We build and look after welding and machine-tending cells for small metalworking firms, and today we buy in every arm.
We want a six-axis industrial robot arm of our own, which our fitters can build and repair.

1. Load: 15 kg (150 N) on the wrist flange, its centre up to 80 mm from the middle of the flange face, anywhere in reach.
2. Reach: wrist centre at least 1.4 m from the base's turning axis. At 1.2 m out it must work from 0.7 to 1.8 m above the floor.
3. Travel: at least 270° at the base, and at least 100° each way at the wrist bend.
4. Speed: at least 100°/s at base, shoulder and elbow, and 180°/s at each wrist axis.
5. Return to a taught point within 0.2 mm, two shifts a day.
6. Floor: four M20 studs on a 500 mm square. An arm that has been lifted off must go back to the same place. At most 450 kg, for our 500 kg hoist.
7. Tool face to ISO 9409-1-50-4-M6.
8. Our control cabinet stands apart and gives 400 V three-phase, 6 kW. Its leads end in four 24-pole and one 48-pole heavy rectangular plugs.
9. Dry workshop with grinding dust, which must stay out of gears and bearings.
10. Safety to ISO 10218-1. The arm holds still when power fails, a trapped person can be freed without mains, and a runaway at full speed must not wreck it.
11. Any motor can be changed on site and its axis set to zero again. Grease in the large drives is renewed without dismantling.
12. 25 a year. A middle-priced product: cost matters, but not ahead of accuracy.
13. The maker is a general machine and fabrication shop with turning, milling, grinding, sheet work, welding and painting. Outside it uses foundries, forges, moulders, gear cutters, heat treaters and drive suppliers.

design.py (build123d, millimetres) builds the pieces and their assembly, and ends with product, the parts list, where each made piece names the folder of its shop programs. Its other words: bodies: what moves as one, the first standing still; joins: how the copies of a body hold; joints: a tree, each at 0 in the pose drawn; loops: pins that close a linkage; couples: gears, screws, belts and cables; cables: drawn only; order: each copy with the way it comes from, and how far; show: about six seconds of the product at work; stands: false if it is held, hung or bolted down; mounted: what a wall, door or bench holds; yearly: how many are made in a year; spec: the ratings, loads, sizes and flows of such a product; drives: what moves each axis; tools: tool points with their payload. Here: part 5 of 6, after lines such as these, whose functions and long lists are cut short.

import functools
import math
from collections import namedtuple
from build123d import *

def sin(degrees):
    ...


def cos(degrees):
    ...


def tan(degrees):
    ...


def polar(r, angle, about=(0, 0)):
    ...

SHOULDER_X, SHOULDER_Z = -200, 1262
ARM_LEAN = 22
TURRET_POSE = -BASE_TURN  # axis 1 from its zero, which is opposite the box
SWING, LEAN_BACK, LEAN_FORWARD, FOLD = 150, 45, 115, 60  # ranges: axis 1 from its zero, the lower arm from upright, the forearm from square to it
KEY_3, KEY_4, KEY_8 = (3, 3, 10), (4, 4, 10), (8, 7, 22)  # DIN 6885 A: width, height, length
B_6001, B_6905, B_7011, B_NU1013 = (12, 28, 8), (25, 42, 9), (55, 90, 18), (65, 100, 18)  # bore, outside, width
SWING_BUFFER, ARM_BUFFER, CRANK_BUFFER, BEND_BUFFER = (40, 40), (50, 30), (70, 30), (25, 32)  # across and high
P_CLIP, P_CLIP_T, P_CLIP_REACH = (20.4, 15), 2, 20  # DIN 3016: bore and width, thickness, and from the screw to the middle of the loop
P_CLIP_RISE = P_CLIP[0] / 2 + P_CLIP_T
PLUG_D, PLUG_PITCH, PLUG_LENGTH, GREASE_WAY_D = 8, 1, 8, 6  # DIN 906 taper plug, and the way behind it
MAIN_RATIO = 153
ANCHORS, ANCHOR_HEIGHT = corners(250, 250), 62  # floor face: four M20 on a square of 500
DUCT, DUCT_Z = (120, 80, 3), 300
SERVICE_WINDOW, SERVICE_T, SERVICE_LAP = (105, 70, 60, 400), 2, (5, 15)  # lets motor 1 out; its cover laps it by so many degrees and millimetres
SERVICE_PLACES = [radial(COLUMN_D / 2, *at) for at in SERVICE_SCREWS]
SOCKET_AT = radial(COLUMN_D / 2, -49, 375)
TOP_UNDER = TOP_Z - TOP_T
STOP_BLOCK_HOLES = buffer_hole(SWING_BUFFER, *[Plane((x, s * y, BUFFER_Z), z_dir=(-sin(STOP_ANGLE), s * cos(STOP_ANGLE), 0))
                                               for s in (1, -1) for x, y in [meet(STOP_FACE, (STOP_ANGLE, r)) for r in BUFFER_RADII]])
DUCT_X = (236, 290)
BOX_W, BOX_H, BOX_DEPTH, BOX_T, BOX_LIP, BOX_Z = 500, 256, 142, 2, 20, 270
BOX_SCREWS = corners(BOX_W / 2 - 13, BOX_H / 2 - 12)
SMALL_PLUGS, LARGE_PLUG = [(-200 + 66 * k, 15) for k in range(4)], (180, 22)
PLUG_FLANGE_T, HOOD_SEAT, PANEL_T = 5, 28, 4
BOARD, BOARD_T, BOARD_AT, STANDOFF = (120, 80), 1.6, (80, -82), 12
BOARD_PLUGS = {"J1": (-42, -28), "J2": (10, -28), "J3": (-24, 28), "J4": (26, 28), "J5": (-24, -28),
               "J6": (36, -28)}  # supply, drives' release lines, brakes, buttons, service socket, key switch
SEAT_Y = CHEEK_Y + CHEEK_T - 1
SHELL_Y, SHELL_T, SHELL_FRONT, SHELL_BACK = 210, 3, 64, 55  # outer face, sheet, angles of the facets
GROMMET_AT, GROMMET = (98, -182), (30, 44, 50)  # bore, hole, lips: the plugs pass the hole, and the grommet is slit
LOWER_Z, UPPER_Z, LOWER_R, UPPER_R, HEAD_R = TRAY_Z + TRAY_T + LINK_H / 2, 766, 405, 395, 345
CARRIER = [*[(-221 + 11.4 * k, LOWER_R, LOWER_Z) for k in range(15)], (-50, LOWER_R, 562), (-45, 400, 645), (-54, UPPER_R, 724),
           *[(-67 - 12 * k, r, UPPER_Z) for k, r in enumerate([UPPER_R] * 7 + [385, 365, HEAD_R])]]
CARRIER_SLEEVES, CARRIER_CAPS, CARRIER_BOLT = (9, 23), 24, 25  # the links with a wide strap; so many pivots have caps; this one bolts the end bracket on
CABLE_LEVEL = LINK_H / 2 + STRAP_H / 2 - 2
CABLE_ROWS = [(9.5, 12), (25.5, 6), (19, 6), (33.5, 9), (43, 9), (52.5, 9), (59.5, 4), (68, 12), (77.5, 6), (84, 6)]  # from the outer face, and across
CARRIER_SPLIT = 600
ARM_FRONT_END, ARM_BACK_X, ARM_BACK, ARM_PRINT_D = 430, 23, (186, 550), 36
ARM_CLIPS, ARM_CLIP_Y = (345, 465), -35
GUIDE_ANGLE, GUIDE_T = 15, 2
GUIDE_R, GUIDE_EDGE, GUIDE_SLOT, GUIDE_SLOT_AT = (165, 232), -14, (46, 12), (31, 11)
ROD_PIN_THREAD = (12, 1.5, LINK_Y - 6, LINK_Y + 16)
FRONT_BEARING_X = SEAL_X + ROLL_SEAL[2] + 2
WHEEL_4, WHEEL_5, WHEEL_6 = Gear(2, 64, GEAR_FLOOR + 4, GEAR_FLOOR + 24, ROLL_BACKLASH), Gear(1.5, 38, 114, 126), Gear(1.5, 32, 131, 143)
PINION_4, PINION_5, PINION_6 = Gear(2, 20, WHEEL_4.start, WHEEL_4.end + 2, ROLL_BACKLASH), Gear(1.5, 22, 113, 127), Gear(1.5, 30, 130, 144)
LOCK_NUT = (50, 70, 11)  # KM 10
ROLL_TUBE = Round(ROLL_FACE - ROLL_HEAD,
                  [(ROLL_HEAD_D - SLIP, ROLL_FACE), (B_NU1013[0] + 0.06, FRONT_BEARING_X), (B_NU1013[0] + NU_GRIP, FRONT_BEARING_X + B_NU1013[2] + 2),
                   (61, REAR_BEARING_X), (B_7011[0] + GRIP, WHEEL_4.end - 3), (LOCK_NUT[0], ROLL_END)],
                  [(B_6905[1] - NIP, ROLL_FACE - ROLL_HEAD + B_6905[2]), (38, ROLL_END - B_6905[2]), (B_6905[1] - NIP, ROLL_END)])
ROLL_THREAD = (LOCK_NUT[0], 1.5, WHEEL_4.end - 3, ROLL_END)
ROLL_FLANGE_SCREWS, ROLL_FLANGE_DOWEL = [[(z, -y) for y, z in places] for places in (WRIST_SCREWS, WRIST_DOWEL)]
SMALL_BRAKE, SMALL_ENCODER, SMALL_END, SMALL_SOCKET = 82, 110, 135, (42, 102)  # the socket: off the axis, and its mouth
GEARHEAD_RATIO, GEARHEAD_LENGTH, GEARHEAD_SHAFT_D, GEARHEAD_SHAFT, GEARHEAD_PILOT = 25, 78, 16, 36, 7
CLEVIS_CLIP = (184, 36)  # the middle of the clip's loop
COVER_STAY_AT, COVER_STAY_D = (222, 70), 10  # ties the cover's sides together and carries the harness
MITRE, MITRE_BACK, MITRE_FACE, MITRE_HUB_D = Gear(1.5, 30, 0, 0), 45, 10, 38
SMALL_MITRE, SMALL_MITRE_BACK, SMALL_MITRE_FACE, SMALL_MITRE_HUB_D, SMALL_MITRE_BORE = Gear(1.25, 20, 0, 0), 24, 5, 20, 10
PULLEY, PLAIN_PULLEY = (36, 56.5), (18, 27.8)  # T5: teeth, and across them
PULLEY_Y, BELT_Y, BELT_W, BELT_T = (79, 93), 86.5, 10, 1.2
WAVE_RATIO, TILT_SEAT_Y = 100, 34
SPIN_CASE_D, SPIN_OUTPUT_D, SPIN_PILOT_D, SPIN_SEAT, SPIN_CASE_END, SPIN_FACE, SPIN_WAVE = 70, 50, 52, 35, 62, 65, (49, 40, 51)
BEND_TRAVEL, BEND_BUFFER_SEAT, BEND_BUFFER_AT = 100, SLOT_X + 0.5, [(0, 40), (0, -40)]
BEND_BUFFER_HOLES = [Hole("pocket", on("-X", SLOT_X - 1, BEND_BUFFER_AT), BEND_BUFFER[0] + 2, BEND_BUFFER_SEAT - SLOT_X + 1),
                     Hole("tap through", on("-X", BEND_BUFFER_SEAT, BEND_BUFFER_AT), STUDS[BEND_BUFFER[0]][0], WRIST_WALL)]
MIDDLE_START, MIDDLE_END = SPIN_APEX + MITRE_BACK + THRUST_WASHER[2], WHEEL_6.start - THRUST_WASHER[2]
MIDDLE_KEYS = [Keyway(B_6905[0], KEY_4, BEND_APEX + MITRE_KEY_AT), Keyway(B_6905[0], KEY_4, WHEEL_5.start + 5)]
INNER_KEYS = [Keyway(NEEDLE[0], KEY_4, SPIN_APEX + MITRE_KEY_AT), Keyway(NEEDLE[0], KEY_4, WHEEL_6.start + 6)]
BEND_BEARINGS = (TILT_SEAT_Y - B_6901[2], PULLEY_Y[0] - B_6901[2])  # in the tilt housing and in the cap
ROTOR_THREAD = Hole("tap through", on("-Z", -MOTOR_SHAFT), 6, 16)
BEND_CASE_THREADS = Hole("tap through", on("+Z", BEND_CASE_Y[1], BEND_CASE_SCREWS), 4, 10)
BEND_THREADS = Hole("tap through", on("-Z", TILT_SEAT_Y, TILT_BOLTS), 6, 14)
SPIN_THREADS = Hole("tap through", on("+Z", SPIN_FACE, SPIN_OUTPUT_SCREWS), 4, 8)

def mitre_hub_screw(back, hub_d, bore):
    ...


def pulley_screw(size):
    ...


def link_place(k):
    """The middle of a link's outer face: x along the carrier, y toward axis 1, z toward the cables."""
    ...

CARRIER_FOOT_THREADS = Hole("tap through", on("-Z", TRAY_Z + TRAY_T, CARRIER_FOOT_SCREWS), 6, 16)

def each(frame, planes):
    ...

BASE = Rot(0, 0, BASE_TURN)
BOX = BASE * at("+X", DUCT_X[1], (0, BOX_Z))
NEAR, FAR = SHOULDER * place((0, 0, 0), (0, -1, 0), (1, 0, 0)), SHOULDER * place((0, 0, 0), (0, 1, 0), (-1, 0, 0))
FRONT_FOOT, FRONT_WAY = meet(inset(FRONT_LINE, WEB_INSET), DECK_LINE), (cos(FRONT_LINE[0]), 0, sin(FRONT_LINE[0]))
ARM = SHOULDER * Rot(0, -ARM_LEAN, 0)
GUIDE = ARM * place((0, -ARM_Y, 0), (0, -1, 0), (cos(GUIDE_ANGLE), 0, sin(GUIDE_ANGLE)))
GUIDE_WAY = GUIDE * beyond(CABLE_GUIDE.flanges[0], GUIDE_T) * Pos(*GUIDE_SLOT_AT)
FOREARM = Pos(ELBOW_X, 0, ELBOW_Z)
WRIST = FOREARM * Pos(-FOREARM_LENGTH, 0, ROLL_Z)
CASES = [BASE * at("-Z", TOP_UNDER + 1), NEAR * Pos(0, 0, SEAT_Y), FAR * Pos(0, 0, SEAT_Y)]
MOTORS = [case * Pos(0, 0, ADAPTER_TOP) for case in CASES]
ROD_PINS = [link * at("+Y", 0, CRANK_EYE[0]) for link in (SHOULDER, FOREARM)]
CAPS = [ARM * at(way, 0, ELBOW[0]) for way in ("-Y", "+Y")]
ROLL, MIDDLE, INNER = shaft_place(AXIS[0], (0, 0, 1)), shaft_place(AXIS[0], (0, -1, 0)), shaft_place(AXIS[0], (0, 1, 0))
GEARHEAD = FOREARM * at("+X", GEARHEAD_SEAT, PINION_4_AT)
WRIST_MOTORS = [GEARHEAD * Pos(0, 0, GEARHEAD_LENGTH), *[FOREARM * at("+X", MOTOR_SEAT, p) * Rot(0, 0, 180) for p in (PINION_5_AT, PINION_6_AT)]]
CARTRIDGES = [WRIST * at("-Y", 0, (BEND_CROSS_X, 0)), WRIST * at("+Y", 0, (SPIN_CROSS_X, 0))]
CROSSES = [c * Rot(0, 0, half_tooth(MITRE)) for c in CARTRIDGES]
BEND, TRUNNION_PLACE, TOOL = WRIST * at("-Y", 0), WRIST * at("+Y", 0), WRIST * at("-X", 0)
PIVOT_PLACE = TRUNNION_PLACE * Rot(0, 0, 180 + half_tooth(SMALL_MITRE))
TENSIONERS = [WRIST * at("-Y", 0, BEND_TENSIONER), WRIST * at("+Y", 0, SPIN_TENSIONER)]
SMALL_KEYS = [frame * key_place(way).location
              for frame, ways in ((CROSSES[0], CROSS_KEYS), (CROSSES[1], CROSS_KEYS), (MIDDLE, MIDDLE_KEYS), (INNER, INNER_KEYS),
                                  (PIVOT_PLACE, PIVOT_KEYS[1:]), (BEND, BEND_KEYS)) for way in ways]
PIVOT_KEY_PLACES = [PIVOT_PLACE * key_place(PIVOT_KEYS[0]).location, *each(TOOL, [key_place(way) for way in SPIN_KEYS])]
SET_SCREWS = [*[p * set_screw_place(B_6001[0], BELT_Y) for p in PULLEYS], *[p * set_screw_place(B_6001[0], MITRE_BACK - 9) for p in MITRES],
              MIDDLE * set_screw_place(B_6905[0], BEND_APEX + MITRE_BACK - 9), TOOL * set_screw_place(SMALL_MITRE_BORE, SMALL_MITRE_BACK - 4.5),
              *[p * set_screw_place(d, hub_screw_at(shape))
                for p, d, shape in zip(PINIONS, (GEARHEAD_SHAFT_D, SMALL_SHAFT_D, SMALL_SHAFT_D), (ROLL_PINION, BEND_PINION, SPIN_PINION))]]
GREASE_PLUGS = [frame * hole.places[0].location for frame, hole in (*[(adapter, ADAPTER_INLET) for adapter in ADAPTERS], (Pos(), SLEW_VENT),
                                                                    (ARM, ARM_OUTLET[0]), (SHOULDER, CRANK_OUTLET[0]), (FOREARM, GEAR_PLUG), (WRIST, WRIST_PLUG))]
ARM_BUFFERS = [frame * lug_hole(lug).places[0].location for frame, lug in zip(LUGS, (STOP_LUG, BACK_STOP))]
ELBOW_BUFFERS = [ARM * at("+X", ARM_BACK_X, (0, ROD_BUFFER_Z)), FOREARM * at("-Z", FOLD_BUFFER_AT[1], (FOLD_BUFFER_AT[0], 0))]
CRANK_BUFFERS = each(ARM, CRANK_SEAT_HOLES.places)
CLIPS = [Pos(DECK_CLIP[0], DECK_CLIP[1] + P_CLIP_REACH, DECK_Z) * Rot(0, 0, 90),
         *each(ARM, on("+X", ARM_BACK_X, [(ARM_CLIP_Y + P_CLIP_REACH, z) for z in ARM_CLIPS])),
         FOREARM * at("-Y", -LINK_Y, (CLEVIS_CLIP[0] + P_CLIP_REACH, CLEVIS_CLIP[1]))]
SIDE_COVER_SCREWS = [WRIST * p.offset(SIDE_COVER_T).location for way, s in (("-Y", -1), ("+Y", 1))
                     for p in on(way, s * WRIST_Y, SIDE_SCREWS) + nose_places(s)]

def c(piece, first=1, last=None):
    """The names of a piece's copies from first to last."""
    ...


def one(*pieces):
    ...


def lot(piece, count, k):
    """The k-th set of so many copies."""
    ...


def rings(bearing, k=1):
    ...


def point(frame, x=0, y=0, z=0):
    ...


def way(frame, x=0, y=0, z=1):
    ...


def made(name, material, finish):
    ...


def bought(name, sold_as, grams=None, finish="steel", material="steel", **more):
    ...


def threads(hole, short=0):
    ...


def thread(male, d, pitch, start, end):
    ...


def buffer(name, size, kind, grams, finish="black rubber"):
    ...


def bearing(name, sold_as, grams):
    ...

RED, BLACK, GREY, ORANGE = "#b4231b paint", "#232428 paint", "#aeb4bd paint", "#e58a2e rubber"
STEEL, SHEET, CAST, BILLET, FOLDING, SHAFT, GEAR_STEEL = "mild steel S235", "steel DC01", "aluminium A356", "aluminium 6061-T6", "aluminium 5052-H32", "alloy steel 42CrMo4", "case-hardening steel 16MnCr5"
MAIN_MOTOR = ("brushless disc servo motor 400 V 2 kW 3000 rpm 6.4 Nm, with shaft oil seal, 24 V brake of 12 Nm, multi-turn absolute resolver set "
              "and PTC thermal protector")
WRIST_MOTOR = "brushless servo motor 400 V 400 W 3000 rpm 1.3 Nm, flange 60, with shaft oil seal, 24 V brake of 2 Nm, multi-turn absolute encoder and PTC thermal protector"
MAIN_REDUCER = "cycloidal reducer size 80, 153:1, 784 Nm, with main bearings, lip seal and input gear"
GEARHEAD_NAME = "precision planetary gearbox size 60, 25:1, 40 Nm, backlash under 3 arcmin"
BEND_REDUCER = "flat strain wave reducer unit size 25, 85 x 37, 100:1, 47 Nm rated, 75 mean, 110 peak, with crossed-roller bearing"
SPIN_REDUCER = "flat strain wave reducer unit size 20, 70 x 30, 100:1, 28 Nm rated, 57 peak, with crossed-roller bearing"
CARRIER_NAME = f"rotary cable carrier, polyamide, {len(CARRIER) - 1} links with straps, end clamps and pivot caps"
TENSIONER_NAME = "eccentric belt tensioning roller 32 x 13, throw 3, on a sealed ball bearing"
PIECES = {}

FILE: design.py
for entry in [
    *[made(n, STEEL, BLACK)
      for n in ("Foot plate", "Column", "Top plate", "Tray bracket", "Tray rail", "Hatch bar", "Cable duct", "Stop block", "Connector panel")],
    *[made(n, SHEET, BLACK) for n in ("Carrier tray", "Box shell", "Box end", "Hatch cover", "Service cover")],
    made("Brake release board", "FR4", "green"),
    *[made(n, STEEL, RED)
      for n in ("Turret flange", "Turret neck", "Neck rib", "Turret deck", "Near cheek", "Far cheek", "Stop lug", "Carrier shelf", "Front plate",
                "Back stop", "End plate")],
    *[made(n, SHEET, RED)
      for n in ("Near shell", "Far shell", "Near shell lid", "Far shell lid", "Hand cover", "Back plate", "Cable hood", "Hood side", "Cable guide")],
    *[made(n, CAST, RED) for n in ("Motor adapter", "Slew plate", "Lower arm", "Elbow housing", "Wrist housing")],
    made("Crank", "ductile iron", RED),
    *[made(n, BILLET, RED) for n in ("Parallel rod", "Elbow cap", "Forearm tube", "Gear cover")],
    made("Rod clevis", "steel C45", RED), made("Tilt housing", BILLET, RED),
    *[made(n, FOLDING, RED) for n in ("Near cover side", "Far cover side", "Cover band", "Side cover")],
    *[made(n, BILLET, "aluminium") for n in ("Cartridge", "Trunnion", "Tool holder", "Bend cap", "Cover stay")],
    made("Button guard", FOLDING, BLACK),
    *[made(n, "steel C45", RED) for n in ("Roll flange", "Tool flange")],
    *[made(n, "steel C45", "blackened steel")
      for n in ("Crank hub", "Rod bush", "Roll tube", "Middle shaft", "Cross shaft", "Pivot shaft", "Bend shaft", "Spin shaft", "Elbow spacer")],
    *[made(n, SHAFT, RED) for n in ("Rod pin", "Elbow pin", "Arm stop pin")],
    made("Inner shaft", "hardened shaft steel", "steel"),
    *[made(n, GEAR_STEEL, "blackened steel") for n in ("Roll wheel", "Bend wheel", "Spin wheel", "Roll pinion", "Bend pinion", "Spin pinion")],
    made("Column collar", STEEL, BLACK), made("Roll retainer", "steel C45", "blackened steel"), made("Bend retainer", SHEET, "blackened steel"),
    made("Front gusset", STEEL, RED),
    *[bought(f"Main motor {n}", MAIN_MOTOR, g, "#1f2126 paint") for n, g in (("stator", 7200), ("brake", 1560), ("resolver", 350))],
    *[bought(f"{n} plug", MAIN_MOTOR, g, "chrome", "brass") for n, g in (("Brake", 40), ("Resolver", 50))],
    bought("Main motor rotor", MAIN_MOTOR, 2300, threads=threads(ROTOR_THREAD)),
    *[bought(f"Wrist motor {n}", WRIST_MOTOR, g, "#1f2126 paint") for n, g in (("stator", 900), ("brake", 400), ("encoder", 120))],
    bought("Wrist motor rotor", WRIST_MOTOR, 330),
    *[bought(f"Reducer {n}", MAIN_REDUCER, g) for n, g in (("case", 4300), ("output", 8600), ("input gear", 200))],
    *[bought(f"Gearhead {n}", GEARHEAD_NAME, g) for n, g in (("case", 850), ("output", 300), ("sun", 120))],
    bought("Bend reducer case", BEND_REDUCER, 650, threads=threads(BEND_CASE_THREADS)),
    bought("Bend reducer output", BEND_REDUCER, 400, threads=threads(BEND_THREADS)), bought("Bend wave generator", BEND_REDUCER, 150),
    bought("Spin reducer case", SPIN_REDUCER, 380), bought("Spin reducer output", SPIN_REDUCER, 180, threads=threads(SPIN_THREADS)),
    bought("Spin wave generator", SPIN_REDUCER, 90),
    bearing("Shoulder bearing", "ball bearing 61824-2RS C3, 120 x 150 x 16", 510),
    bearing("Rod bearing", "double-row angular-contact ball bearing 3204-2RS, 20 x 47 x 20.6", 160),
    bought("Front roll bearing inner ring", "inner ring of cylindrical roller bearing NU1013, 65 x 74.5 x 18", 150),
    bought("Front roll bearing outer ring", "cylindrical roller bearing RNU1013 C3, 74.5 x 100 x 18", 350),
    bearing("Rear roll bearing", "angular-contact ball bearing 7011 AC-2RZ, 55 x 90 x 18, matched face to face for light preload", 390),
    bearing("Shaft bearing", "ball bearing 61905-2RS C3, 25 x 42 x 9", 45), bearing("Tilt bearing", "ball bearing 61814-2RS C3, 70 x 90 x 10", 140),
    bearing("Small bearing", "ball bearing 6001-2RS C3, 12 x 28 x 8", 22), bearing("Bend bearing", "ball bearing 61901-2RS C3, 12 x 24 x 6", 11),
    bearing("Spin bearing", "ball bearing 6200-2RS C3, 10 x 30 x 9", 32),
    *[bought(f"Elbow bearing {n}", "tapered roller bearing 32006, 30 x 55 x 17, with sealing disc", g) for n, g in (("cone", 100), ("cup", 70))],
    bought("Elbow shim", "precision shim ring 30 x 35 x 0.5, hard steel", 1),
    bought("Needle bearing", "drawn-cup needle bearing HK1210, 12 x 16 x 10", 5),
    bought("Thrust washer", "plain thrust washer 12 x 24 x 1.5", 4, "bronze", "bronze"),
    bought("Roll seal", "radial shaft seal DIN 3760, 80 x 100 x 10", 45, "black rubber", "rubber NBR"),
    bought("Reducer O-ring", "ORING 184x3.5"), bought("Motor O-ring", "ORING 120x3"), bought("Output O-ring", "ORING 120x3"),
    bought("Hub O-ring", "ORING 110x2"),
    bought("Grommet", "slit rubber grommet 30 x 44 x 3", 10, "black rubber", "rubber EPDM"),
    bought("Guide grommet", "slit oval rubber grommet for a slot of 46 x 12 x 2", 1, "black rubber", "rubber EPDM"),
    buffer("Stop buffer", SWING_BUFFER, "90 Shore A", 75), buffer("Arm buffer", ARM_BUFFER, "90 Shore A", 95, "#b4231b rubber"),
    buffer("Elbow buffer", ARM_BUFFER, "70 Shore A", 90),  # soft, so that it halts the forearm alone and leaves motor 3 to the crank's buffer
    buffer("Crank buffer", CRANK_BUFFER, "80 Shore A, between two steel discs", 360),
    buffer("Bend buffer", BEND_BUFFER, "90 Shore A, domed", 20),
    bought("Cable clip", "rubber-lined pipe clip DIN 3016, 20 x 15", 14, "black rubber", "rubber EPDM"),
    bought("Mitre gear", "mitre gear, module 1.5, 30 teeth, bore 12 with keyway", 200,
           threads=threads(mitre_hub_screw(MITRE_BACK, MITRE_HUB_D, B_6001[0]), 1)),
    bought("Hollow mitre gear", "mitre gear, module 1.5, 30 teeth, finish-bored 25 with a 4 mm keyway in its hub only", 140,
           threads=threads(mitre_hub_screw(MITRE_BACK, MITRE_HUB_D, B_6905[0]), 1)),
    bought("Small mitre gear", "mitre gear, module 1.25, 20 teeth, bore 10 with keyway", 28,
           threads=threads(mitre_hub_screw(SMALL_MITRE_BACK, SMALL_MITRE_HUB_D, SMALL_MITRE_BORE), 1)),
    *[bought(n, f"timing pulley T5, {size[0]} teeth, {rims}, for a 10 mm belt, bore 12 with keyway", g, "aluminium", "aluminium",
             threads=threads(pulley_screw(size), 1))
      for n, size, rims, g in (("Pulley", PULLEY, "two flanges", 85), ("Plain pulley", PLAIN_PULLEY, "no flanges", 15))],
    bought("Bend belt", "timing belt T5-815, 10 wide", 19, "black rubber", "TPU"),
    bought("Spin belt", "timing belt T5-660, 10 wide", 16, "black rubber", "TPU"),
    bought("Belt tensioner", TENSIONER_NAME, 60), bought("Tensioner roller", TENSIONER_NAME, 40),
    bought("Carrier fixed run", CARRIER_NAME, 2400, "#2b2c31 plastic", "PA6", threads=threads(CARRIER_FOOT_THREADS)),
    bought("Carrier moving run", CARRIER_NAME, 1600, "#2b2c31 plastic", "PA6"),
    bought("Cable clamp", CARRIER_NAME, 22, "#2b2c31 plastic", "PA6"), bought("Carrier pivot", CARRIER_NAME, 3, "#e3cf3c plastic", "PA6"),
    bought("Carrier end bolt", CARRIER_NAME, 7, "zinc steel"),
    *[bought(f"{name} {part}",
             f"heavy rectangular connector size {poles} B, {poles} poles 500 V 16 A: keyed inserts, bulkhead housing with locking levers, hood", g,
             GREY, "aluminium") for name, poles, grams in (("Signal", 24, (260, 300)), ("Power", 48, (600, 700)))
      for part, g in zip(("socket", "plug"), grams)],
    bought("Service socket", "capped round socket M16, 2 poles 24 V 6 A", 60, "#2c3a38 plastic", "PA6", threads=thread(True, 16, 1.5, 0, -12)),
    bought("Brake button", "momentary push button 24 V 3 A, M12 x 1", 9, "black plastic", "brass", threads=thread(True, 12, 1, 0, -8)),
    bought("Key switch", "key switch 24 V 4 A, M12 x 1, key free only when off", 14, "chrome", "brass", threads=thread(True, 12, 1, 0, -8)),
    bought("Standoff", f"STANDOFF M3x{STANDOFF}"),
    bought("Lock nut", "bearing lock nut KM10, M50 x 1.5, self-locking", 140, threads=thread(False, LOCK_NUT[0], 1.5, 0, LOCK_NUT[2])),
    bought("Rod nut", "ISO10511 M12x1.5"), bought("Earth lock washer", "toothed lock washer DIN 6797 A 6.4", 0.3, "zinc steel"),
    bought("Earth nut", "ISO4032 M6"), bought("Anchor nut", "ISO4032 M20"), bought("Anchor washer", "ISO7089 M20"),
    bought("Anchor stud", f"ROD M20x{ANCHOR_HEIGHT}"),
    *[bought(n, f"parallel key DIN 6885 A {w} x {h} x {l}", g)
      for n, (w, h, l), g in (("Pivot key", KEY_3, 0.7), ("Shaft key", KEY_4, 1.2), ("Roll key", KEY_8, 9))],
    *[bought(n, f"circlip {size}", g, "blackened steel", "spring steel", flexible=True) for n, size, g in
      (("Rod circlip", "DIN 472 47", 6), ("Bend wheel circlip", "DIN 471 25", 2), ("Spin wheel circlip", "DIN 471 12", 0.5),
       ("Pivot circlip", "DIN 471 10", 0.4))],
    bought("Turret dowel", "ISO2338 10x30"), bought("Gear cover dowel", "ISO2338 6x20"), bought("Clevis dowel", "ISO2338 8x24"),
    bought("Tool dowel", "ISO2338 6x16"), bought("Wrist dowel", "ISO2338 6x20"), bought("Tilt dowel", "ISO2338 6x20"),
    bought("Set screw", "ISO4026 M4x5"), bought("Jack screw", "ISO4026 M4x10"), bought("Box nut", "CLINCH M4"),
    bought("Grease plug", "taper pipe plug DIN 906 M8 x 1", 2, threads=thread(True, PLUG_D, PLUG_PITCH, 0, -PLUG_LENGTH)),
    *[bought(n, f"ISO7380 {size}")
      for n, size in (("Hatch screw", "M5x12"), ("Service screw", "M4x6"), ("Panel screw", "M4x10"), ("Guide screw", "M4x10"),
                      ("Rear cover screw", "M5x12"), ("Hand cover screw", "M4x6"), ("Blanking screw", "M8x8"), ("Clip screw", "M5x10"),
                      ("Roll retainer screw", "M5x16"), ("Bend retainer screw", "M3x8"))],
    # The cap screws are of class 12.9; those whose thread or head bears on aluminium are tightened as 8.8, and the turret's four to 170 Nm.
    # All screws go in with thread locker, the plugs, the bend's buffers and the arm's output bolts with sealant, and the gear cover and the covers' rims with liquid gasket.
    *[bought(n, f"ISO4762 {size}") for n, size in (
        ("Connector screw", "M4x10"), ("Board screw", "M3x8"), ("Guard screw", "M5x14"), ("Earth stud", "M6x20"), ("Earth screw", "M6x10"),
        ("Input gear screw", "M6x20"), ("Case screw", "M8x35"), ("Output bolt", "M10x90"), ("Crank bolt", "M10x120"), ("Adapter screw", "M10x60"),
        ("Main motor screw", "M10x30"), ("Turret screw", "M16x50"), ("Hood screw", "M6x12"), ("Carrier screw", "M6x16"), ("Shelf screw", "M6x55"),
        ("Elbow cap screw", "M5x16"), ("End plate screw", "M6x20"), ("Tube screw", "M6x20"), ("Wrist screw", "M8x25"), ("Gear cover screw", "M8x30"),
        ("Clevis screw", "M12x40"), ("Stop screw", "M12x50"), ("Gearhead screw", "M5x95"), ("Wrist motor screw", "M5x14"), ("Cartridge screw", "M4x16"),
        ("Tensioner screw", "M6x30"), ("Bend reducer screw", "M4x12"), ("Bend cap screw", "M4x16"), ("Tilt bolt", "M6x100"),
        ("Spin reducer screw", "M3x30"), ("Flange screw", "M4x45"), ("Tool screw", "M6x20"), ("Clamp screw", "M10x12"), ("Side cover screw", "M4x10"))],
]:
    PIECES |= entry
PIECES["Rod pin"]["threads"], PIECES["Roll tube"]["threads"] = thread(True, *ROD_PIN_THREAD), thread(True, *ROLL_THREAD)
for name in ("Adapter screw", "Turret screw", "Tube screw", "Elbow cap screw", "Rear cover screw", "Guide screw", "Hood screw", "Hand cover screw"):
    PIECES[name]["finish"] = RED
for name in ("Main motor screw", "Side cover screw", "Clamp screw", "Hatch screw", "Service screw", "Blanking screw", "Guard screw"):
    PIECES[name]["finish"] = "blackened steel"

FIXED_PIVOTS = sum(z < CARRIER_SPLIT for _, _, z in CARRIER)

def drive_case(k):
    """What stands still in main drive k."""
    return [*[f"{n}-{k}" for n in ("Reducer case", "Reducer O-ring", "Motor adapter", "Motor O-ring", "Main motor stator", "Main motor brake",
                                   "Main motor resolver", "Brake plug", "Resolver plug", "Grease plug")],
            *lot("Case screw", 8, k), *lot("Adapter screw", 4, k), *lot("Main motor screw", 4, k)]


def clips(first, last=None):
    return c("Cable clip", first, last) + c("Clip screw", first, last)


def rod_pivot(k):
    return [f"{n}-{k}" for n in ("Rod pin", "Rod bush", "Rod nut", "Rod bearing inner ring")]


def wrist_motor(k):
    return [f"Wrist motor {n}-{k}" for n in ("stator", "brake", "encoder")]


TURRET_PLATES = one("Turret flange", "Turret neck", "Turret deck", "Near cheek", "Far cheek", "Near shell", "Far shell", "Near shell lid",
                    "Far shell lid", "Front plate", "Front gusset", "Back plate", "Hand cover", "Stop lug", "Back stop", "Cable hood", "Hood side",
                    "Carrier shelf")
BODIES = {
    "base": one("Foot plate"),
    "turret": [*one("Slew plate", "Reducer output", "Output O-ring", "Turret dowel", "Carrier moving run"), *TURRET_PLATES, *c("Neck rib", 1, 12),
               *lot("Output bolt", 12, 1), *c("Turret screw", 1, 4), *c("Grommet", 1, 2), "Earth stud-2", "Earth lock washer-2", "Earth nut-2",
               *c("Carrier pivot", FIXED_PIVOTS + 1, CARRIER_CAPS), "Carrier end bolt-1", "Cable clamp-2", *c("Shelf screw", 1, 2), *c("Hood screw", 1, 4),
               *c("Hand cover screw", 1, 4), *c("Blanking screw", 1, 2), *c("Arm buffer", 1, 2), "Grease plug-4", *clips(1), *drive_case(2),
               *drive_case(3)],
    "lower arm": [*one("Lower arm", "Cable guide", "Guide grommet", "Shoulder bearing outer ring", "Arm stop pin", "Elbow pin", "Elbow spacer",
                       "Elbow shim", "End plate", "Elbow buffer"), "Reducer output-2", "Output O-ring-2", "Grease plug-5",
                  *c("Crank buffer", 1, 2), *lot("Output bolt", 12, 2), *c("Guide screw", 1, 2),
                  *c("Elbow bearing cone", 1, 2), *c("Elbow cap", 1, 2), *c("Elbow cap screw", 1, 8), *c("End plate screw", 1, 3), *clips(2, 3)],
    "crank": [*one("Crank", "Crank hub", "Shoulder bearing inner ring"), "Reducer output-3", "Grease plug-6", *c("Hub O-ring", 1, 2),
              *c("Crank bolt", 1, 12), *rod_pivot(1)],
    "rod": ["Parallel rod-1", *c("Rod bearing outer ring", 1, 2), *c("Rod circlip", 1, 2)],
    "forearm": [*one("Elbow housing", "Forearm tube", "Roll seal", "Front roll bearing outer ring", "Roll retainer", "Gear cover", "Rod clevis",
                     "Gearhead case", "Jack screw", "Near cover side", "Far cover side", "Cover band", "Cover stay"),
                *c("Rear roll bearing outer ring", 1, 2), *c("Roll retainer screw", 1, 6), *c("Clevis dowel", 1, 2),
                *rod_pivot(2), *c("Elbow bearing cup", 1, 2), *c("Tube screw", 1, 8), *c("Gear cover dowel", 1, 2), *c("Gear cover screw", 1, 6),
                *c("Clevis screw", 1, 4), *wrist_motor(1), *wrist_motor(2), *wrist_motor(3),
                *c("Gearhead screw", 1, 4), *c("Wrist motor screw", 1, 8), *c("Rear cover screw", 1, 6), "Grease plug-7", "Earth screw-1",
                "Earth lock washer-3", "Elbow buffer-2", *clips(4)],
    "wrist": [*one("Wrist housing", "Roll tube", "Roll flange", "Wrist dowel", "Roll wheel", "Lock nut", "Front roll bearing inner ring",
                   "Bend reducer case", "Bend cap", "Bend retainer", "Tilt bearing outer ring", "Bend belt", "Spin belt"),
              *c("Rear roll bearing inner ring", 1, 2), *c("Bend retainer screw", 1, 3), *c("Bend buffer", 1, 2),
              *c("Roll key", 1, 2), *c("Wrist screw", 1, 4), *c("Shaft bearing outer ring", 1, 2), *c("Cartridge", 1, 2), *c("Cartridge screw", 1, 6),
              *c("Small bearing outer ring", 1, 4), "Bend bearing outer ring-2", *c("Belt tensioner", 1, 2), *c("Tensioner screw", 1, 2),
              *c("Bend reducer screw", 1, 12), *c("Bend cap screw", 1, 12), *c("Side cover", 1, 2), *c("Side cover screw", 1, 12), "Grease plug-8",
              *c("Blanking screw", 3, 4)],
    "hand": [*one("Tilt housing", "Trunnion", "Tilt bearing inner ring", "Bend reducer output", "Spin reducer case", "Bend bearing outer ring",
                  "Spin bearing outer ring", "Tilt dowel"), *c("Tilt bolt", 1, 7), *c("Small bearing outer ring", 5, 6), *c("Spin reducer screw", 1, 12)],
    "flange": [*one("Tool flange", "Spin reducer output", "Tool holder", "Tool dowel", "Clamp screw"), "Spin bearing outer ring-2",
               *c("Flange screw", 1, 8), *c("Tool screw", 1, 4)],
    **{f"rotor {k}": [f"{n}-{k}" for n in ("Main motor rotor", "Reducer input gear", "Input gear screw")] for k in (1, 2, 3)},
    "rotor 4": one("Wrist motor rotor", "Gearhead sun"),
    "roll pinion": [*one("Roll pinion", "Gearhead output"), "Set screw-10"],
    "rotor 5": ["Wrist motor rotor-2", "Bend pinion-1", "Set screw-11"],
    "bend wheel": one("Bend wheel"),
    "middle shaft": [*one("Middle shaft", "Hollow mitre gear", "Bend wheel circlip"), *c("Shaft bearing inner ring", 1, 2),
                     *c("Needle bearing", 1, 2), *c("Shaft key", 5, 6), "Set screw-8"],
    "bend cross shaft": [*one("Cross shaft", "Mitre gear", "Pulley"), *c("Small bearing inner ring", 1, 2), *c("Shaft key", 1, 2), "Set screw-1",
                         "Set screw-5"],
    "bend input": [*one("Bend shaft", "Bend wave generator", "Plain pulley"), *c("Bend bearing inner ring", 1, 2), *c("Shaft key", 10, 11), "Set screw-3"],
    "bend roller": ["Tensioner roller-1"],
    "spin roller": ["Tensioner roller-2"],
    "rotor 6": ["Wrist motor rotor-3", "Spin pinion-1", "Set screw-12"],
    "spin wheel": one("Spin wheel"),
    "inner shaft": [*one("Inner shaft", "Spin wheel circlip"), "Mitre gear-3", *c("Thrust washer", 1, 2), *c("Shaft key", 7, 8), "Set screw-7"],
    "spin cross shaft": ["Cross shaft-2", "Mitre gear-2", "Pulley-2", *c("Small bearing inner ring", 3, 4), *c("Shaft key", 3, 4), "Set screw-2",
                         "Set screw-6"],
    "pivot shaft": [*one("Pivot shaft", "Pivot key", "Pivot circlip"), "Small mitre gear-2", "Plain pulley-2", *c("Small bearing inner ring", 5, 6),
                    "Shaft key-9", "Set screw-4"],
    "spin input": [*one("Spin shaft", "Spin wave generator", "Small mitre gear"), *c("Spin bearing inner ring", 1, 2), *c("Pivot key", 2, 3),
                   "Set screw-9"],
}


def joined(how, firsts, seconds):
    return [[a, b, how] for a in firsts for b in seconds]


JOINS = [
    # MAG fillet welds on the steel, TIG on the rear cover
    *joined("weld", one("Column"), [*one("Foot plate", "Column collar", "Cable duct"), *c("Hatch bar", 1, 2)]),
    *joined("weld", one("Column collar"), ["Top plate-1", *c("Tray bracket", 1, 6)]),
    *joined("weld", one("Carrier tray", "Tray rail"), c("Tray bracket", 1, 6)),
    *joined("weld", one("Box shell"), ["Cable duct-1", *c("Box end", 1, 2)]),
    *joined("weld", one("Turret flange", "Turret deck"), ["Turret neck-1", *c("Neck rib", 1, 12)]),
    *joined("weld", one("Near cheek", "Far cheek"), one("Turret deck", "Front plate", "Back plate")),
    *[pair for side in ("Near", "Far")
      for pair in joined("weld", one(f"{side} shell"),
                         one(f"{side} cheek", f"{side} shell lid", "Turret deck")) + joined("weld", one(f"{side} cheek"), one(f"{side} shell lid"))],
    ["Stop lug-1", "Front plate-1", "weld"], ["Back stop-1", "Far cheek-1", "weld"], ["Front gusset-1", "Near cheek-1", "weld"],
    *joined("weld", one("Carrier shelf", "Hood side"), one("Cable hood")),
    *joined("weld", one("Cover band"), one("Near cover side", "Far cover side")),
    *joined("press", one("Connector panel"), c("Standoff", 1, 4)), *joined("press", one("Box shell"), c("Box nut", 1, 4)),
    *joined("press", one("Slew plate"), one("Turret dowel")), *joined("press", one("Tool flange"), one("Tool dowel")),
    *joined("press", one("Gear cover"), c("Clevis dowel", 1, 2)), *joined("press", one("Bend reducer output"), one("Tilt dowel")),
    *[pair for k, fork in enumerate(one("Crank", "Rod clevis"), 1)
      for pair in joined("press", [fork], c("Rod pin", k) + c("Rod bush", k)) + joined("press", c("Rod pin", k), c("Rod bearing inner ring", k))],
    *joined("press", one("Elbow housing"), [*c("Rear roll bearing outer ring", 1, 2), *c("Elbow bearing cup", 1, 2), *c("Gear cover dowel", 1, 2)]),
    ["Lower arm-1", "Arm stop pin-1", "press"], ["Crank hub-1", "Shoulder bearing inner ring-1", "press"],
    ["Roll flange-1", "Wrist dowel-1", "press"], ["Gearhead output-1", "Roll pinion-1", "press"],
    *joined("press", one("Parallel rod"), c("Rod bearing outer ring", 1, 2)),
    *joined("press", one("Forearm tube"), one("Roll seal", "Front roll bearing outer ring")),
    *joined("press", one("Roll tube"),
            [*one("Roll flange", "Roll wheel", "Front roll bearing inner ring"), *c("Rear roll bearing inner ring", 1, 2),
             *c("Shaft bearing outer ring", 1, 2)]),
    *joined("press", one("Middle shaft"), c("Shaft bearing inner ring", 1, 2) + c("Needle bearing", 1, 2)),
    *[pair for k, (shaft, seat) in enumerate((("Cross shaft-1", "Cartridge-1"), ("Cross shaft-2", "Cartridge-2"), ("Pivot shaft-1", "Trunnion-1")), 1)
      for pair in joined("press", [shaft], lot("Small bearing inner ring", 2, k)) + joined("press", [seat], lot("Small bearing outer ring", 2, k))],
    ["Trunnion-1", "Tilt bearing inner ring-1", "press"], ["Bend shaft-1", "Bend bearing inner ring-2", "press"],
    ["Bend cap-1", "Bend bearing outer ring-2", "press"], *joined("press", one("Tilt housing"), one("Bend bearing outer ring", "Spin bearing outer ring")),
    ["Spin shaft-1", "Spin bearing inner ring-1", "press"], ["Tool flange-1", "Spin bearing outer ring-2", "press"],
    # These two rings stand beside a reducer's own bearing: they find their place as its bolts are drawn up, and the retaining compound sets there.
    ["Lower arm-1", "Shoulder bearing outer ring-1", "glue"], ["Wrist housing-1", "Tilt bearing outer ring-1", "glue"],
]


def hinge(name, on_body, moves, frame, z=0, travel=None, braked=()):
    return {"name": name, "type": "hinge", "on": on_body, "moves": moves, "at": point(frame, z=z), "axis": way(frame),
            **({"range": travel} if travel else {}), **({"after": dict.fromkeys(braked, 0)} if braked else {})}


def spinner(name, on_body, frame, z):
    return hinge(name, on_body, name, frame, z)


JOINTS = [
    hinge("swing", "base", "turret", Pos(), TOP_UNDER - 20, [-SWING - TURRET_POSE, SWING - TURRET_POSE]),
    hinge("shoulder", "turret", "lower arm", NEAR, SEAT_Y, [-LEAN_BACK - ARM_LEAN, LEAN_FORWARD - ARM_LEAN]),
    hinge("elbow", "lower arm", "forearm", CAPS[0], 0, [ARM_LEAN - FOLD, ARM_LEAN + FOLD]),
    hinge("roll", "forearm", "wrist", ROLL, FRONT_BEARING_X + 9, [-180, 180], ("shoulder", "elbow")),
    hinge("bend", "wrist", "hand", BEND, 0, [-BEND_TRAVEL, BEND_TRAVEL], ("shoulder", "elbow", "roll")),
    hinge("spin", "hand", "flange", TOOL, SPIN_CASE_END - 5, [-360, 360], ("shoulder", "elbow", "roll")),
    spinner("crank", "turret", FAR, SEAT_Y), spinner("rod", "crank", ROD_PINS[0], 0),
    *[spinner(f"rotor {k}", body, motor, 50) for k, body, motor in zip((1, 2, 3), ("base", "turret", "turret"), MOTORS)],
    *[spinner(f"rotor {k}", "forearm", motor, 40) for k, motor in zip((4, 5, 6), WRIST_MOTORS)],
    spinner("roll pinion", "forearm", GEARHEAD, 10),
    spinner("bend input", "wrist", BEND, BEND_BEARINGS[1] + 3), spinner("bend cross shaft", "wrist", CROSSES[0], MITRE_BACK + 4),
    spinner("bend roller", "wrist", TENSIONERS[0], BELT_Y), spinner("spin roller", "wrist", TENSIONERS[1], BELT_Y),
    # The bend and spin wheels have no bearings of their own: each is keyed to its shaft and turns with it
    spinner("middle shaft", "wrist", MIDDLE, ROLL_TUBE.start + 4), spinner("bend wheel", "forearm", MIDDLE, WHEEL_5.start + 6),
    spinner("spin input", "hand", TOOL, SMALL_MITRE_BACK + 4), spinner("pivot shaft", "hand", PIVOT_PLACE, TILT_SEAT_Y + 4),
    spinner("spin cross shaft", "wrist", CROSSES[1], MITRE_BACK + 4), spinner("inner shaft", "wrist", INNER, MIDDLE_START + 5),
    spinner("spin wheel", "forearm", INNER, WHEEL_6.start + 6),
]


def key_loop(shaft, hub, frame, key):
    return {"between": [shaft, hub], "at": point(frame, key.shaft_d / 2, 0, key.at), "axis": way(frame)}


LOOPS = [
    {"between": ["rod", "forearm"], "at": point(ROD_PINS[1]), "axis": way(ROD_PINS[1])},
    key_loop("middle shaft", "bend wheel", MIDDLE, MIDDLE_KEYS[1]), key_loop("inner shaft", "spin wheel", INNER, INNER_KEYS[1]),
]


def couple(follows, drive, ratio, follower, driver, **more):
    return {"follows": follows, "drive": drive, **({"ratio": ratio} if ratio else {}), "between": [follower, driver], **more}


COUPLES = [
    couple("rotor 1", "swing", -MAIN_RATIO, "Reducer input gear-1", "Reducer output-1", unit=True),  # this motor hangs upside down
    couple("rotor 2", "shoulder", MAIN_RATIO, "Reducer input gear-2", "Reducer output-2", unit=True),
    couple("rotor 3", "crank", MAIN_RATIO, "Reducer input gear-3", "Reducer output-3", unit=True),
    couple("roll pinion", "roll", -WHEEL_4.teeth / PINION_4.teeth, "Roll pinion-1", "Roll wheel-1"),
    couple("rotor 4", "roll pinion", GEARHEAD_RATIO, "Gearhead sun-1", "Gearhead output-1", unit=True),
    couple("bend input", "bend", -WAVE_RATIO, "Bend wave generator-1", "Bend reducer output-1", unit=True),
    couple("bend cross shaft", "bend input", None, "Pulley-1", "Plain pulley-1", belt="Bend belt-1"),
    couple("middle shaft", "bend cross shaft", -1, "Hollow mitre gear-1", "Mitre gear-1"),
    couple("rotor 5", "bend wheel", -WHEEL_5.teeth / PINION_5.teeth, "Bend pinion-1", "Bend wheel-1"),
    couple("spin input", "spin", -WAVE_RATIO, "Spin wave generator-1", "Spin reducer output-1", unit=True),
    couple("pivot shaft", "spin input", -1, "Small mitre gear-2", "Small mitre gear-1"),
    couple("spin cross shaft", "pivot shaft", None, "Pulley-2", "Plain pulley-2", belt="Spin belt-1"),
    couple("inner shaft", "spin cross shaft", -1, "Mitre gear-3", "Mitre gear-2"),
    couple("rotor 6", "spin wheel", -WHEEL_6.teeth / PINION_6.teeth, "Spin pinion-1", "Spin wheel-1"),
]


def drive(joint, motor, k, rated, peak, speed, **more):
    return {"joint": joint, "by": [f"{motor} stator-{k}", f"{motor} rotor-{k}"], "rated": rated, "peak": peak, "speed": speed, "brake": True, **more}


# 6.4 Nm x 153 x 0.8 on the main axes; 1.3 Nm x 80, 86 and 53 in the wrist, less losses, and no more than its reducers bear.
# The spin motor turns with bend as well as with roll, and the controller makes up for both
DRIVES = [
    drive("swing", "Main motor", 1, 780, 1500, 118), drive("shoulder", "Main motor", 2, 780, 1500, 118),
    drive("elbow", "Main motor", 3, 780, 1500, 118, **{"with": "shoulder"}),
    drive("roll", "Wrist motor", 1, 80, 160, 225), drive("bend", "Wrist motor", 2, 50, 95, 208, **{"with": "roll"}),
    drive("spin", "Wrist motor", 3, 25, 50, 337, **{"with": "roll"}),
]

UP, DOWN, FORE, AFT, NEAR_SIDE, FAR_SIDE = [0, 0, 1], [0, 0, -1], [-1, 0, 0], [1, 0, 0], [0, -1, 0], [0, 1, 0]


def put(names, side=None, travel=60):
    return {"put": [names] if isinstance(names, str) else names, **({"from": side, "travel": travel} if side else {})}


def sprung(name, how="opened"):
    return {"put": [name], "in_place": how}


def group(name, steps, side, travel):
    return [{"group": name, "steps": steps}, put(f"@{name}", side, travel)]


def lifted_in(piece, frame, places, lift):
    """Copies that come in from the side, under something, and go down onto their places."""
    return [{"put": [f"{piece}-{k}"], "path": [[0, 0, lift], way(frame, 0.8 * x, 0.8 * y, 0)]} for k, (x, y) in enumerate(places, 1)]


def brought_in(name, side, travel, then):
    """A screw that is brought over its hole from the side, and driven straight down it."""
    return {"put": [name], "path": [[travel * v for v in side], then]}


def set_screw(k):
    return put(f"Set screw-{k}", way(SET_SCREWS[k - 1]), 20)


def key(k):
    return put(f"Shaft key-{k}", way(SMALL_KEYS[k - 1]), 8)


def pivot_key(k):
    return put(f"Pivot key-{k}", way(PIVOT_KEY_PLACES[k - 1]), 8)


def grease_plug(k):
    return put(f"Grease plug-{k}", way(GREASE_PLUGS[k - 1]), 12)


def buffer_steps(name, places):
    return [put(f"{name}-{k}", way(p), 20) for k, p in enumerate(places, 1)]


def clip_steps(k):
    return [put(name, way(CLIPS[k - 1]), 15) for name in clips(k)]


def reducer_steps(k):
    out = way(CASES[k - 1])
    return [put([f"Reducer case-{k}", f"Reducer output-{k}"], out, 90), put(lot("Case screw", 8, k), out)]


def motor_steps(k):
    out = way(CASES[k - 1])
    unit = [put([f"Main motor {n}-{k}" for n in ("stator", "rotor", "brake", "resolver")] + c("Brake plug", k) + c("Resolver plug", k)),
            put(f"Reducer input gear-{k}", [-v for v in out]), put(f"Input gear screw-{k}", [-v for v in out], 30)]
    return [put(lot("Output bolt", 12, k) if k < 3 else c("Crank bolt", 1, 12), out, 140), sprung(f"Reducer O-ring-{k}"),
            *group(f"adapter {k}", [put(f"Motor adapter-{k}"), grease_plug(k)], out, 80),
            put(lot("Adapter screw", 4, k), out, 70), put(f"Motor O-ring-{k}", out, 10), *group(f"motor {k}", unit, out, 70),
            put(lot("Main motor screw", 4, k), out, 140)]


def pivot_steps(k):
    return [put(f"Rod pin-{k}", NEAR_SIDE, 80), put(f"Rod bush-{k}", FAR_SIDE, 40), put(f"Rod nut-{k}", FAR_SIDE, 20)]


def cartridge_steps(k):
    """One bearing is pressed onto the bare shaft and goes in with it; the other follows under a sleeve that bears on both its rings."""
    out = way(CARTRIDGES[k - 1])
    inward = [-v for v in out]
    return [*group(f"cartridge {k}",
                   [put(f"Cartridge-{k}"), *group(f"cross shaft {k}", [put(f"Cross shaft-{k}"), put(rings("Small bearing", 2 * k), out, 25)], out, 80),
                    put(rings("Small bearing", 2 * k - 1), inward, 40), key(2 * k - 1), key(2 * k),
                    put(f"Mitre gear-{k}", inward, 35), set_screw(4 + k), put(f"Pulley-{k}", out, 20), set_screw(k)], out, 95),
            put(lot("Cartridge screw", 3, k), out, 40)]


def pinion_steps(k, pinion, unit, screws):
    return [*group(f"wrist motor {k}", [put(unit), put(pinion, FORE, 45), set_screw(9 + k)], AFT, 70), put(screws, AFT, 150)]


OUT, HATCH_WAY = way(BOX), way(BASE, 0, -1, 0)
INTO_BOX = [-v for v in OUT]
ORDER = [
    put("Foot plate-1"), put("Column-1", UP), put(c("Hatch bar", 1, 2), HATCH_WAY),
    *group("head", [put("Column collar-1"), put("Top plate-1", UP)], UP, 60),
    put(c("Tray bracket", 1, 6), UP, 80), put("Carrier tray-1", UP), put("Tray rail-1", UP),
    *group("box", [put("Box shell-1"),
                   *[{"put": [f"Box nut-{k}"], "path": [way(BOX, 0, 0, -10), way(BOX, 0, y / 4, 0)]} for k, (_, y) in enumerate(BOX_SCREWS, 1)],
                   put("Cable duct-1", INTO_BOX), put("Box end-1", UP), put("Box end-2", DOWN), put("Earth stud-1", INTO_BOX, 25),
                   put("Earth lock washer-1", OUT, 20), put("Earth nut-1", OUT, 20)], OUT, 60),
    put("Service socket-1", way(BASE * SOCKET_AT.location), 20),
    put("Stop block-1", UP, 60), put(c("Stop screw", 1, 4), UP, 70),
    *buffer_steps("Stop buffer", each(BASE, STOP_BLOCK_HOLES.places)),
    *group("panel", [put("Connector panel-1"), put(c("Standoff", 1, 4), OUT, 20), put(c("Signal socket", 1, 4) + one("Power socket"), OUT, 30),
                     put(c("Connector screw", 1, 20), OUT, 130),
                     put(c("Brake button", 1, 6) + one("Key switch"), OUT, 30), put("Button guard-1", OUT, 20), put(c("Guard screw", 1, 2), OUT, 20),
                     put("Brake release board-1", INTO_BOX, 20), put(c("Board screw", 1, 4), INTO_BOX, 20)],
           OUT, 50),
    put(c("Panel screw", 1, 4), OUT, 20),
    *reducer_steps(1), *group("slew plate", [put("Slew plate-1"), grease_plug(4), put("Turret dowel-1", UP, 30), put("Output O-ring-1", DOWN, 10)], UP, 60),
    *motor_steps(1), put("Hatch cover-1", HATCH_WAY, 20), put(c("Hatch screw", 1, 4), HATCH_WAY, 20),
    put("Service cover-1", way(BASE, *polar(1, SERVICE_WINDOW[0]), 0), 30),
    *[put(f"Service screw-{k}", way(BASE * p.location), 15) for k, p in enumerate(SERVICE_PLACES, 1)],
    put(c("Anchor stud", 1, 4), DOWN, 70), *lifted_in("Anchor washer", BASE, ANCHORS, 50), *lifted_in("Anchor nut", BASE, ANCHORS, 50),
    *group("turret", [put("Turret flange-1"), put("Turret neck-1", UP), put(c("Neck rib", 1, 12), UP, 110), put("Turret deck-1", UP),
                      put(one("Near cheek", "Far cheek"), UP),
                      put("Front plate-1", FORE), put("Back plate-1", AFT, 220), put("Stop lug-1", FORE), put("Back stop-1", FAR_SIDE),
                      put("Front gusset-1", FORE), put("Near shell-1", NEAR_SIDE), put("Far shell-1", FAR_SIDE), put(one("Near shell lid", "Far shell lid"), UP, 20),
                      put("Earth stud-2", DOWN, 130), put("Earth lock washer-2", UP, 800), put("Earth nut-2", UP, 800), *clip_steps(1),
                      *buffer_steps("Arm buffer", ARM_BUFFERS), put(c("Blanking screw", 1, 2), FRONT_WAY, 12)], UP, 60),
    put(c("Turret screw", 1, 3), UP, 800), brought_in("Turret screw-4", UP, 175, [-200, 0, 0]),
    put("Grommet-1", NEAR_SIDE, 15), put("Grommet-2", FAR_SIDE, 15),
    *group("hood", [put("Cable hood-1"), put("Hood side-1", FAR_SIDE), put("Carrier shelf-1", NEAR_SIDE, 130)], FORE, 60),
    put(c("Hood screw", 1, 4), FRONT_WAY, 15),
    *group("lower arm", [put("Lower arm-1"), put("Arm stop pin-1", FAR_SIDE, 125), grease_plug(5), *buffer_steps("Crank buffer", CRANK_BUFFERS),
                         put("Elbow buffer-1", way(ELBOW_BUFFERS[0]), 20), *clip_steps(2), *clip_steps(3), put("Output O-ring-2", NEAR_SIDE, 10),
                         *group("guide", [put("Cable guide-1"), put("Guide grommet-1", way(GUIDE_WAY), 10)], NEAR_SIDE, 40),
                         put(c("Guide screw", 1, 2), NEAR_SIDE, 20),
                         *group("linkage", [put("Crank-1"), grease_plug(6), put("Hub O-ring-1", FAR_SIDE, 10),
                                            *group("rod", [put("Parallel rod-1"), put(rings("Rod bearing", 1), FAR_SIDE, 35),
                                                           put(rings("Rod bearing", 2), FAR_SIDE, 35), sprung("Rod circlip-1"),
                                                           sprung("Rod circlip-2")], AFT, 90),
                                            *pivot_steps(1)], way(ARM, 1, 0, -0.3), 260),
                         *group("crank hub", [put("Crank hub-1"), put(rings("Shoulder bearing"), NEAR_SIDE, 35), put("Hub O-ring-2", FAR_SIDE, 10)],
                                FAR_SIDE, 40)], way(ARM), 340),
    *reducer_steps(2), *reducer_steps(3), *motor_steps(2), *motor_steps(3),
    *group("forearm", [
        put("Elbow housing-1"), put(c("Gear cover dowel", 1, 2), AFT, 20), grease_plug(7), put("Elbow buffer-2", DOWN, 20),
        put(one("Elbow bearing cone", "Elbow bearing cup"), NEAR_SIDE, 30), put("Elbow spacer-1", FAR_SIDE, 60), put("Elbow shim-1", FAR_SIDE, 25),
        put(["Elbow bearing cone-2", "Elbow bearing cup-2"], FAR_SIDE, 30), put(rings("Rear roll bearing", 1), AFT, 80),
        put(rings("Rear roll bearing", 2), AFT, 60), put("Roll retainer-1", AFT, 45), put(c("Roll retainer screw", 1, 6), AFT, 55),
        *group("tube", [put("Forearm tube-1"), put("Front roll bearing outer ring-1", FORE, 40), put("Roll seal-1", FORE, 20)], FORE, 20),
        put(c("Tube screw", 1, 8), FORE, 30),
        *group("shafts", [
            put("Roll tube-1"), put("Roll key-1", UP, 12),
            *group("roll flange", [put("Roll flange-1"), put("Wrist dowel-1", FORE, 25)], AFT, 560),
            put("Front roll bearing inner ring-1", AFT, 530), put(rings("Shaft bearing", 1), FORE, 15), put(rings("Shaft bearing", 2), AFT, 15),
            *group("middle shaft",
                   [put("Middle shaft-1"), put("Needle bearing-1", FORE, 15), put("Needle bearing-2", AFT, 15), key(5),
                    put("Hollow mitre gear-1", FORE, 90), set_screw(8)], FORE, 600),
            *group("inner shaft", [put("Inner shaft-1"), key(7), put("Mitre gear-3", FORE, 35), set_screw(7), put("Thrust washer-1", AFT, 680)],
                   FORE, 680)], FORE, 600),
        put("Roll key-2", UP, 10), put("Roll wheel-1", AFT, 90), put("Lock nut-1", AFT, 60),
        *group("wrist", [
            put("Wrist housing-1"), grease_plug(8), put(c("Blanking screw", 3, 4), DOWN, 12),
            *buffer_steps("Bend buffer", each(WRIST, BEND_BUFFER_HOLES[1].places)),
            *group("hand", [put("Tilt housing-1"), put(rings("Bend bearing", 1), NEAR_SIDE, 15),
                            *group("spin reducer",
                                   [put(one("Spin reducer case", "Spin reducer output", "Spin wave generator")),
                                    *group("spin shaft", [put("Spin shaft-1"), pivot_key(3)], FORE, 60), put(rings("Spin bearing", 1), AFT, 30),
                                    pivot_key(2), put("Small mitre gear-1", AFT, 20), set_screw(9)], FORE, 60),
                            put(c("Spin reducer screw", 1, 12), FORE, 40),
                            *group("tool flange", [put("Tool flange-1"), put(rings("Spin bearing", 2), AFT, 15), put("Tool dowel-1", FORE, 15)], FORE, 20),
                            put(c("Flange screw", 1, 8), FORE, 80)], FORE, 130),
            # The wave generator comes loose with its unit, and goes in once the dowel is pressed, so an anvil backs the output and spares its bearing.
            *group("bend reducer",
                   [put(one("Bend reducer output", "Bend reducer case")), put("Tilt dowel-1", FAR_SIDE, 15), put("Bend wave generator-1", NEAR_SIDE, 20),
                    *group("bend shaft", [put("Bend shaft-1"), key(10)], FAR_SIDE, 70),
                    *group("bend cap", [put("Bend cap-1"), put(rings("Bend bearing", 2), NEAR_SIDE, 15), put("Bend retainer-1", NEAR_SIDE, 10),
                                        put(c("Bend retainer screw", 1, 3), NEAR_SIDE, 15)], NEAR_SIDE, 30),
                    put(c("Bend reducer screw", 1, 12), NEAR_SIDE, 30), key(11), put("Plain pulley-1", NEAR_SIDE, 20), set_screw(3)], NEAR_SIDE, 80),
            put(c("Bend cap screw", 1, 12), NEAR_SIDE, 40),
            *group("trunnion", [put("Trunnion-1"), put(rings("Tilt bearing"), NEAR_SIDE, 25),
                                *group("pivot shaft", [put("Pivot shaft-1"), put(rings("Small bearing", 5), FAR_SIDE, 60)], NEAR_SIDE, 60),
                                put(rings("Small bearing", 6), FAR_SIDE, 25), pivot_key(1),
                                put("Small mitre gear-2", NEAR_SIDE, 20), sprung("Pivot circlip-1"), key(9), put("Plain pulley-2", FAR_SIDE, 20),
                                set_screw(4)], FAR_SIDE, 95),
            put(c("Tilt bolt", 1, 7), FAR_SIDE, 150)], FORE, 170),
        *[brought_in(f"Wrist screw-{k}", AFT, 30, way(ROLL, 2 * x, 2 * y, 0)) for k, (x, y) in enumerate(ROLL_FLANGE_SCREWS, 1)],
        *cartridge_steps(1), *cartridge_steps(2),
        *[step for k, side, belt in ((1, NEAR_SIDE, "Bend belt-1"), (2, FAR_SIDE, "Spin belt-1")) for step in (
            put(c("Belt tensioner", k) + c("Tensioner roller", k), side, 35), put(f"Tensioner screw-{k}", side, 45), sprung(belt, "wound"),
            put(f"Side cover-{k}", side, 20), put(c("Side cover screw", 6 * k - 5, 6 * k - 2), side, 15),
            put(c("Side cover screw", 6 * k - 1, 6 * k), way(SIDE_COVER_SCREWS[6 * k - 1]), 15))],
        key(6), put("Bend wheel-1", AFT, 45), sprung("Bend wheel circlip-1"),
        put("Thrust washer-2", AFT, 25), key(8), put("Spin wheel-1", AFT, 25), sprung("Spin wheel circlip-1"), put("Gear cover-1", AFT, 60),
        put(c("Gear cover screw", 1, 6), AFT, 70),
        put("Earth lock washer-3", AFT, 10), put("Earth screw-1", AFT, 20), put(c("Clevis dowel", 1, 2), DOWN, 30), put("Rod clevis-1", DOWN, 40),
        put(c("Clevis screw", 1, 4), DOWN, 80), *clip_steps(4),
        *pinion_steps(2, "Bend pinion-1", [*wrist_motor(2), "Wrist motor rotor-2"], lot("Wrist motor screw", 4, 1)),
        *pinion_steps(3, "Spin pinion-1", [*wrist_motor(3), "Wrist motor rotor-3"], lot("Wrist motor screw", 4, 2)),
        *group("gearhead", [put(one("Gearhead case", "Gearhead output", "Gearhead sun")), put("Roll pinion-1", FORE, 45), set_screw(10)], AFT, 60),
        put([*wrist_motor(1), "Wrist motor rotor-1"], AFT, 45), put(c("Gearhead screw", 1, 4), AFT, 150), put("Jack screw-1", UP, 15)],
           way(ARM), 130),
    put("Elbow cap-1", NEAR_SIDE, 25), put("Elbow cap-2", FAR_SIDE, 25), put(c("Elbow cap screw", 1, 4), NEAR_SIDE, 20),
    put(c("Elbow cap screw", 5, 8), FAR_SIDE, 20), put("Elbow pin-1", NEAR_SIDE, 130), put("End plate-1", FAR_SIDE, 10),
    put(c("End plate screw", 1, 3), FAR_SIDE, 25), *pivot_steps(2),
    *group("rear cover", [put("Cover band-1"), put("Near cover side-1", NEAR_SIDE, 10), put("Far cover side-1", FAR_SIDE, 10)], UP, 230),
    {"put": ["Cover stay-1"], "path": [[25, 0, 0], [0, 0, -40]]},
    put(c("Rear cover screw", 1, 3), NEAR_SIDE, 20), put(c("Rear cover screw", 4, 6), FAR_SIDE, 20),
    {"put": [*one("Carrier fixed run", "Carrier moving run", "Carrier end bolt"), *c("Cable clamp", 1, 2), *c("Carrier pivot", 1, CARRIER_CAPS)],
     "in_place": "wound"},
    put(c("Carrier screw", 1, 2), DOWN, 25), *[brought_in(name, DOWN, 90, [-200, 0, 0]) for name in c("Shelf screw", 1, 2)],
    put("Hand cover-1", AFT, 10), put(c("Hand cover screw", 1, 4), AFT, 10),
    put("Tool holder-1", FORE, 20), put(c("Tool screw", 1, 4), FORE, 30), put("Clamp screw-1", NEAR_SIDE, 20),
    put(c("Signal plug", 1, 4) + one("Power plug"), OUT, 40),
]


def laid(body, frame, *corners):
    """A stretch of cable that is fast to one body: straights between the corners, each corner rounded as far as there is room."""
    spots = [(frame * Pos(p)).position for p in corners]
    legs = [b - a for a, b in zip(spots, spots[1:])]
    turns = [0, *[tan(a.get_angle(b) / 2) for a, b in zip(legs, legs[1:])], 0]
    room = [leg.length / max(a + b, 1e-6) for leg, a, b in zip(legs, turns, turns[1:])]
    reach = [0, *[turn * min(a, b) for turn, a, b in zip(turns[1:], room, room[1:])], 0]
    marks = [(spots[0], legs[0])]
    for start, leg, first, last in zip(spots, legs, reach, reach[1:]):
        marks += [(start + leg.normalized() * s, leg) for s in (first, leg.length - last)]
    kept = [mark for mark, following in zip(marks[1:], marks[2:]) if min((mark[0] - other[0]).length for other in (marks[0], following)) > 2]
    return [[body, [round(v, 1) for v in spot], [round(v, 3) for v in leg.normalized()]] for spot, leg in (marks[0], *kept, marks[-1])]


def cable(d, finish, *stretches):
    return {"d": d, "finish": finish, "through": [mark for stretch in stretches for mark in stretch]}


def in_box(u, v, w):
    return DUCT_X[1] + w, u, BOX_Z + v


def insert(plug, along=0):
    return plug[0], plug[1] + along, BOX_DEPTH + PANEL_T - 14


def header(name, along=0):
    x, y = BOARD_PLUGS[name]
    return BOARD_AT[0] + x + along, BOARD_AT[1] - y, BOX_DEPTH + PANEL_T - STANDOFF - BOARD_T - 6


def from_box(start, lane):
    """From a socket or the board through one of the duct's 15 lanes into the column."""
    u, v = 20 * (lane % 5 - 2), DUCT_Z - BOX_Z + 20 * (lane // 5 - 1)
    return [in_box(*start), in_box(*start[:2], 56), in_box(u, v, 50), in_box(u, v, -60)]


def plug_end(motor, plug, length):
    """The last corner before a plug, and its mouth."""
    return [(motor * plug.location * Pos(0, 0, length + out)).position for out in (40, 0)]


def through_carrier(start, lane, row):
    """From the box round the column, up through the tray, along the carrier in its row, and into the turret."""
    r, z, angle = 207 - 12 * (row // 2), 376 + 14 * (row % 2), 177 - 3.2 * (row // 2)
    y, top, box = CABLE_ROWS[row][0], LOWER_Z + CABLE_LEVEL, from_box(start, lane)
    column = [(r - 20, *box[-1][1:]), *[(*polar(r / cos(15), -a), min(z, DUCT_Z + a)) for a in (45, 75, 105, 135, 160)], (*polar(r, angle), z),
              (*polar(LOWER_R - y, angle), z), (*polar(LOWER_R - y, angle), top), (*polar(LOWER_R - y, 186), top)]
    links = [["base" if k < 15 else "turret", point(link_place(k).location, 0, y, CABLE_LEVEL), way(link_place(k).location, 1, 0, 0)]
             for k in range(len(CARRIER) - 2) if k != 15]
    return laid("base", BASE, *box[:-1], *column) + links, [(*polar(CARRIER[-2][1] - y, CARRIER[-2][0]), UPPER_Z - CABLE_LEVEL), (y - HEAD_R, 54 - y, 715), (-150, 54 - y, 715)]


def shoulder_cable(start, lane, row, k, hole, loop, plug, length):
    """To motor k: through its cheek's window and the grommet, and in a loop to the plug."""
    run, entry = through_carrier(start, lane, row)
    side, x, z = (-1, 1)[k - 2], SHOULDER_X + GROMMET_AT[0] + hole[0], SHOULDER_Z + GROMMET_AT[1] + hole[1]
    inside = [(-60 + 2 * hole[0], entry[-1][1], 715), (-20 + 2 * hole[0], side * 140, 800 + 2 * hole[1]), (x, side * (140 - hole[1]), z),
              (x, side * (SHELL_Y + 48), z)]
    return cable(CABLE_ROWS[row][1], ORANGE, run, laid("turret", Pos(), *entry[:-1], *inside, *loop, *plug_end(MOTORS[k - 1], plug, length)))


def in_clip(k, spot, ahead):
    """Before and behind clip k, at that spot of the bundle."""
    return [(CLIPS[k - 1] * Pos(spot[0] - P_CLIP_REACH, s * ahead, P_CLIP_RISE + spot[1])).position for s in (-1, 1)]

def up_the_arm(d, finish, first, entry, step, spot, last):
    """From the clip on the deck in a bight for the shoulder, through the guide and two clips behind the lower arm, and in a bight for the elbow,
    which bows out sideways, to the clip on the clevis; step is its place in the guide."""
    guide = (ARM.inverse() * GUIDE * Pos(200 + step, GUIDE_EDGE - 3, -GUIDE_T - GUIDE_SLOT_AT[1])).position
    along = Vector(-sin(GUIDE_ANGLE), 0, cos(GUIDE_ANGLE))
    u, v = spot
    x, y, z, low = ARM_BACK_X + P_CLIP_RISE + v, ARM_CLIP_Y + u, 536 + 0.8 * step, 0.9 * step - 26
    return cable(d, finish, first,
                 laid("turret", Pos(), *entry, *in_clip(1, spot, -45), (205 + step, -44, 690 - step), (205 + step, -44, 850 + step),
                      (-140 + step, -44, 870 + step), (-140 + step, -44, 990 - step), (50 + step, -44, 1010 - step), (52 + step, -44, 1090)),
                 laid("lower arm", ARM, guide - along * 15, guide + along * 90, (110 + step, guide.Y, 235 + step),
                      (x, y, ARM_CLIPS[0] - 60), (x, y, ARM_CLIPS[1] + 12), (x, y, z), (x + 28, y - 3, z - 3)),
                 laid("forearm", FOREARM, (116, -85, low), (112, -135, low), (172, -135, low), (CLEVIS_CLIP[0] + u, -42 - v, low + 10), *last))


def wrist_cable(k, lane, row, step, spot, turn):
    """Over the stay and round, under the cover, into the motor's socket."""
    run, entry = through_carrier(insert(LARGE_PLUG, 10 + 15 * k), lane, row)
    mouth = point(FOREARM.inverse() * WRIST_MOTORS[k - 1], 0, -SMALL_SOCKET[0], SMALL_SOCKET[1])
    level, side = COVER_STAY_AT[1] + COVER_STAY_D / 2 + 5, 0.9 * step - 42
    rise = (CLEVIS_CLIP[0] + spot[0], -42 - spot[1], level)
    return up_the_arm(CABLE_ROWS[row][1], ORANGE, run, [*entry[:-1], (-90, entry[-1][1], 715)], step, spot,
                      [rise, (rise[0] + 32, side, level), (turn, side, level), (turn, *mouth[1:]), mouth])
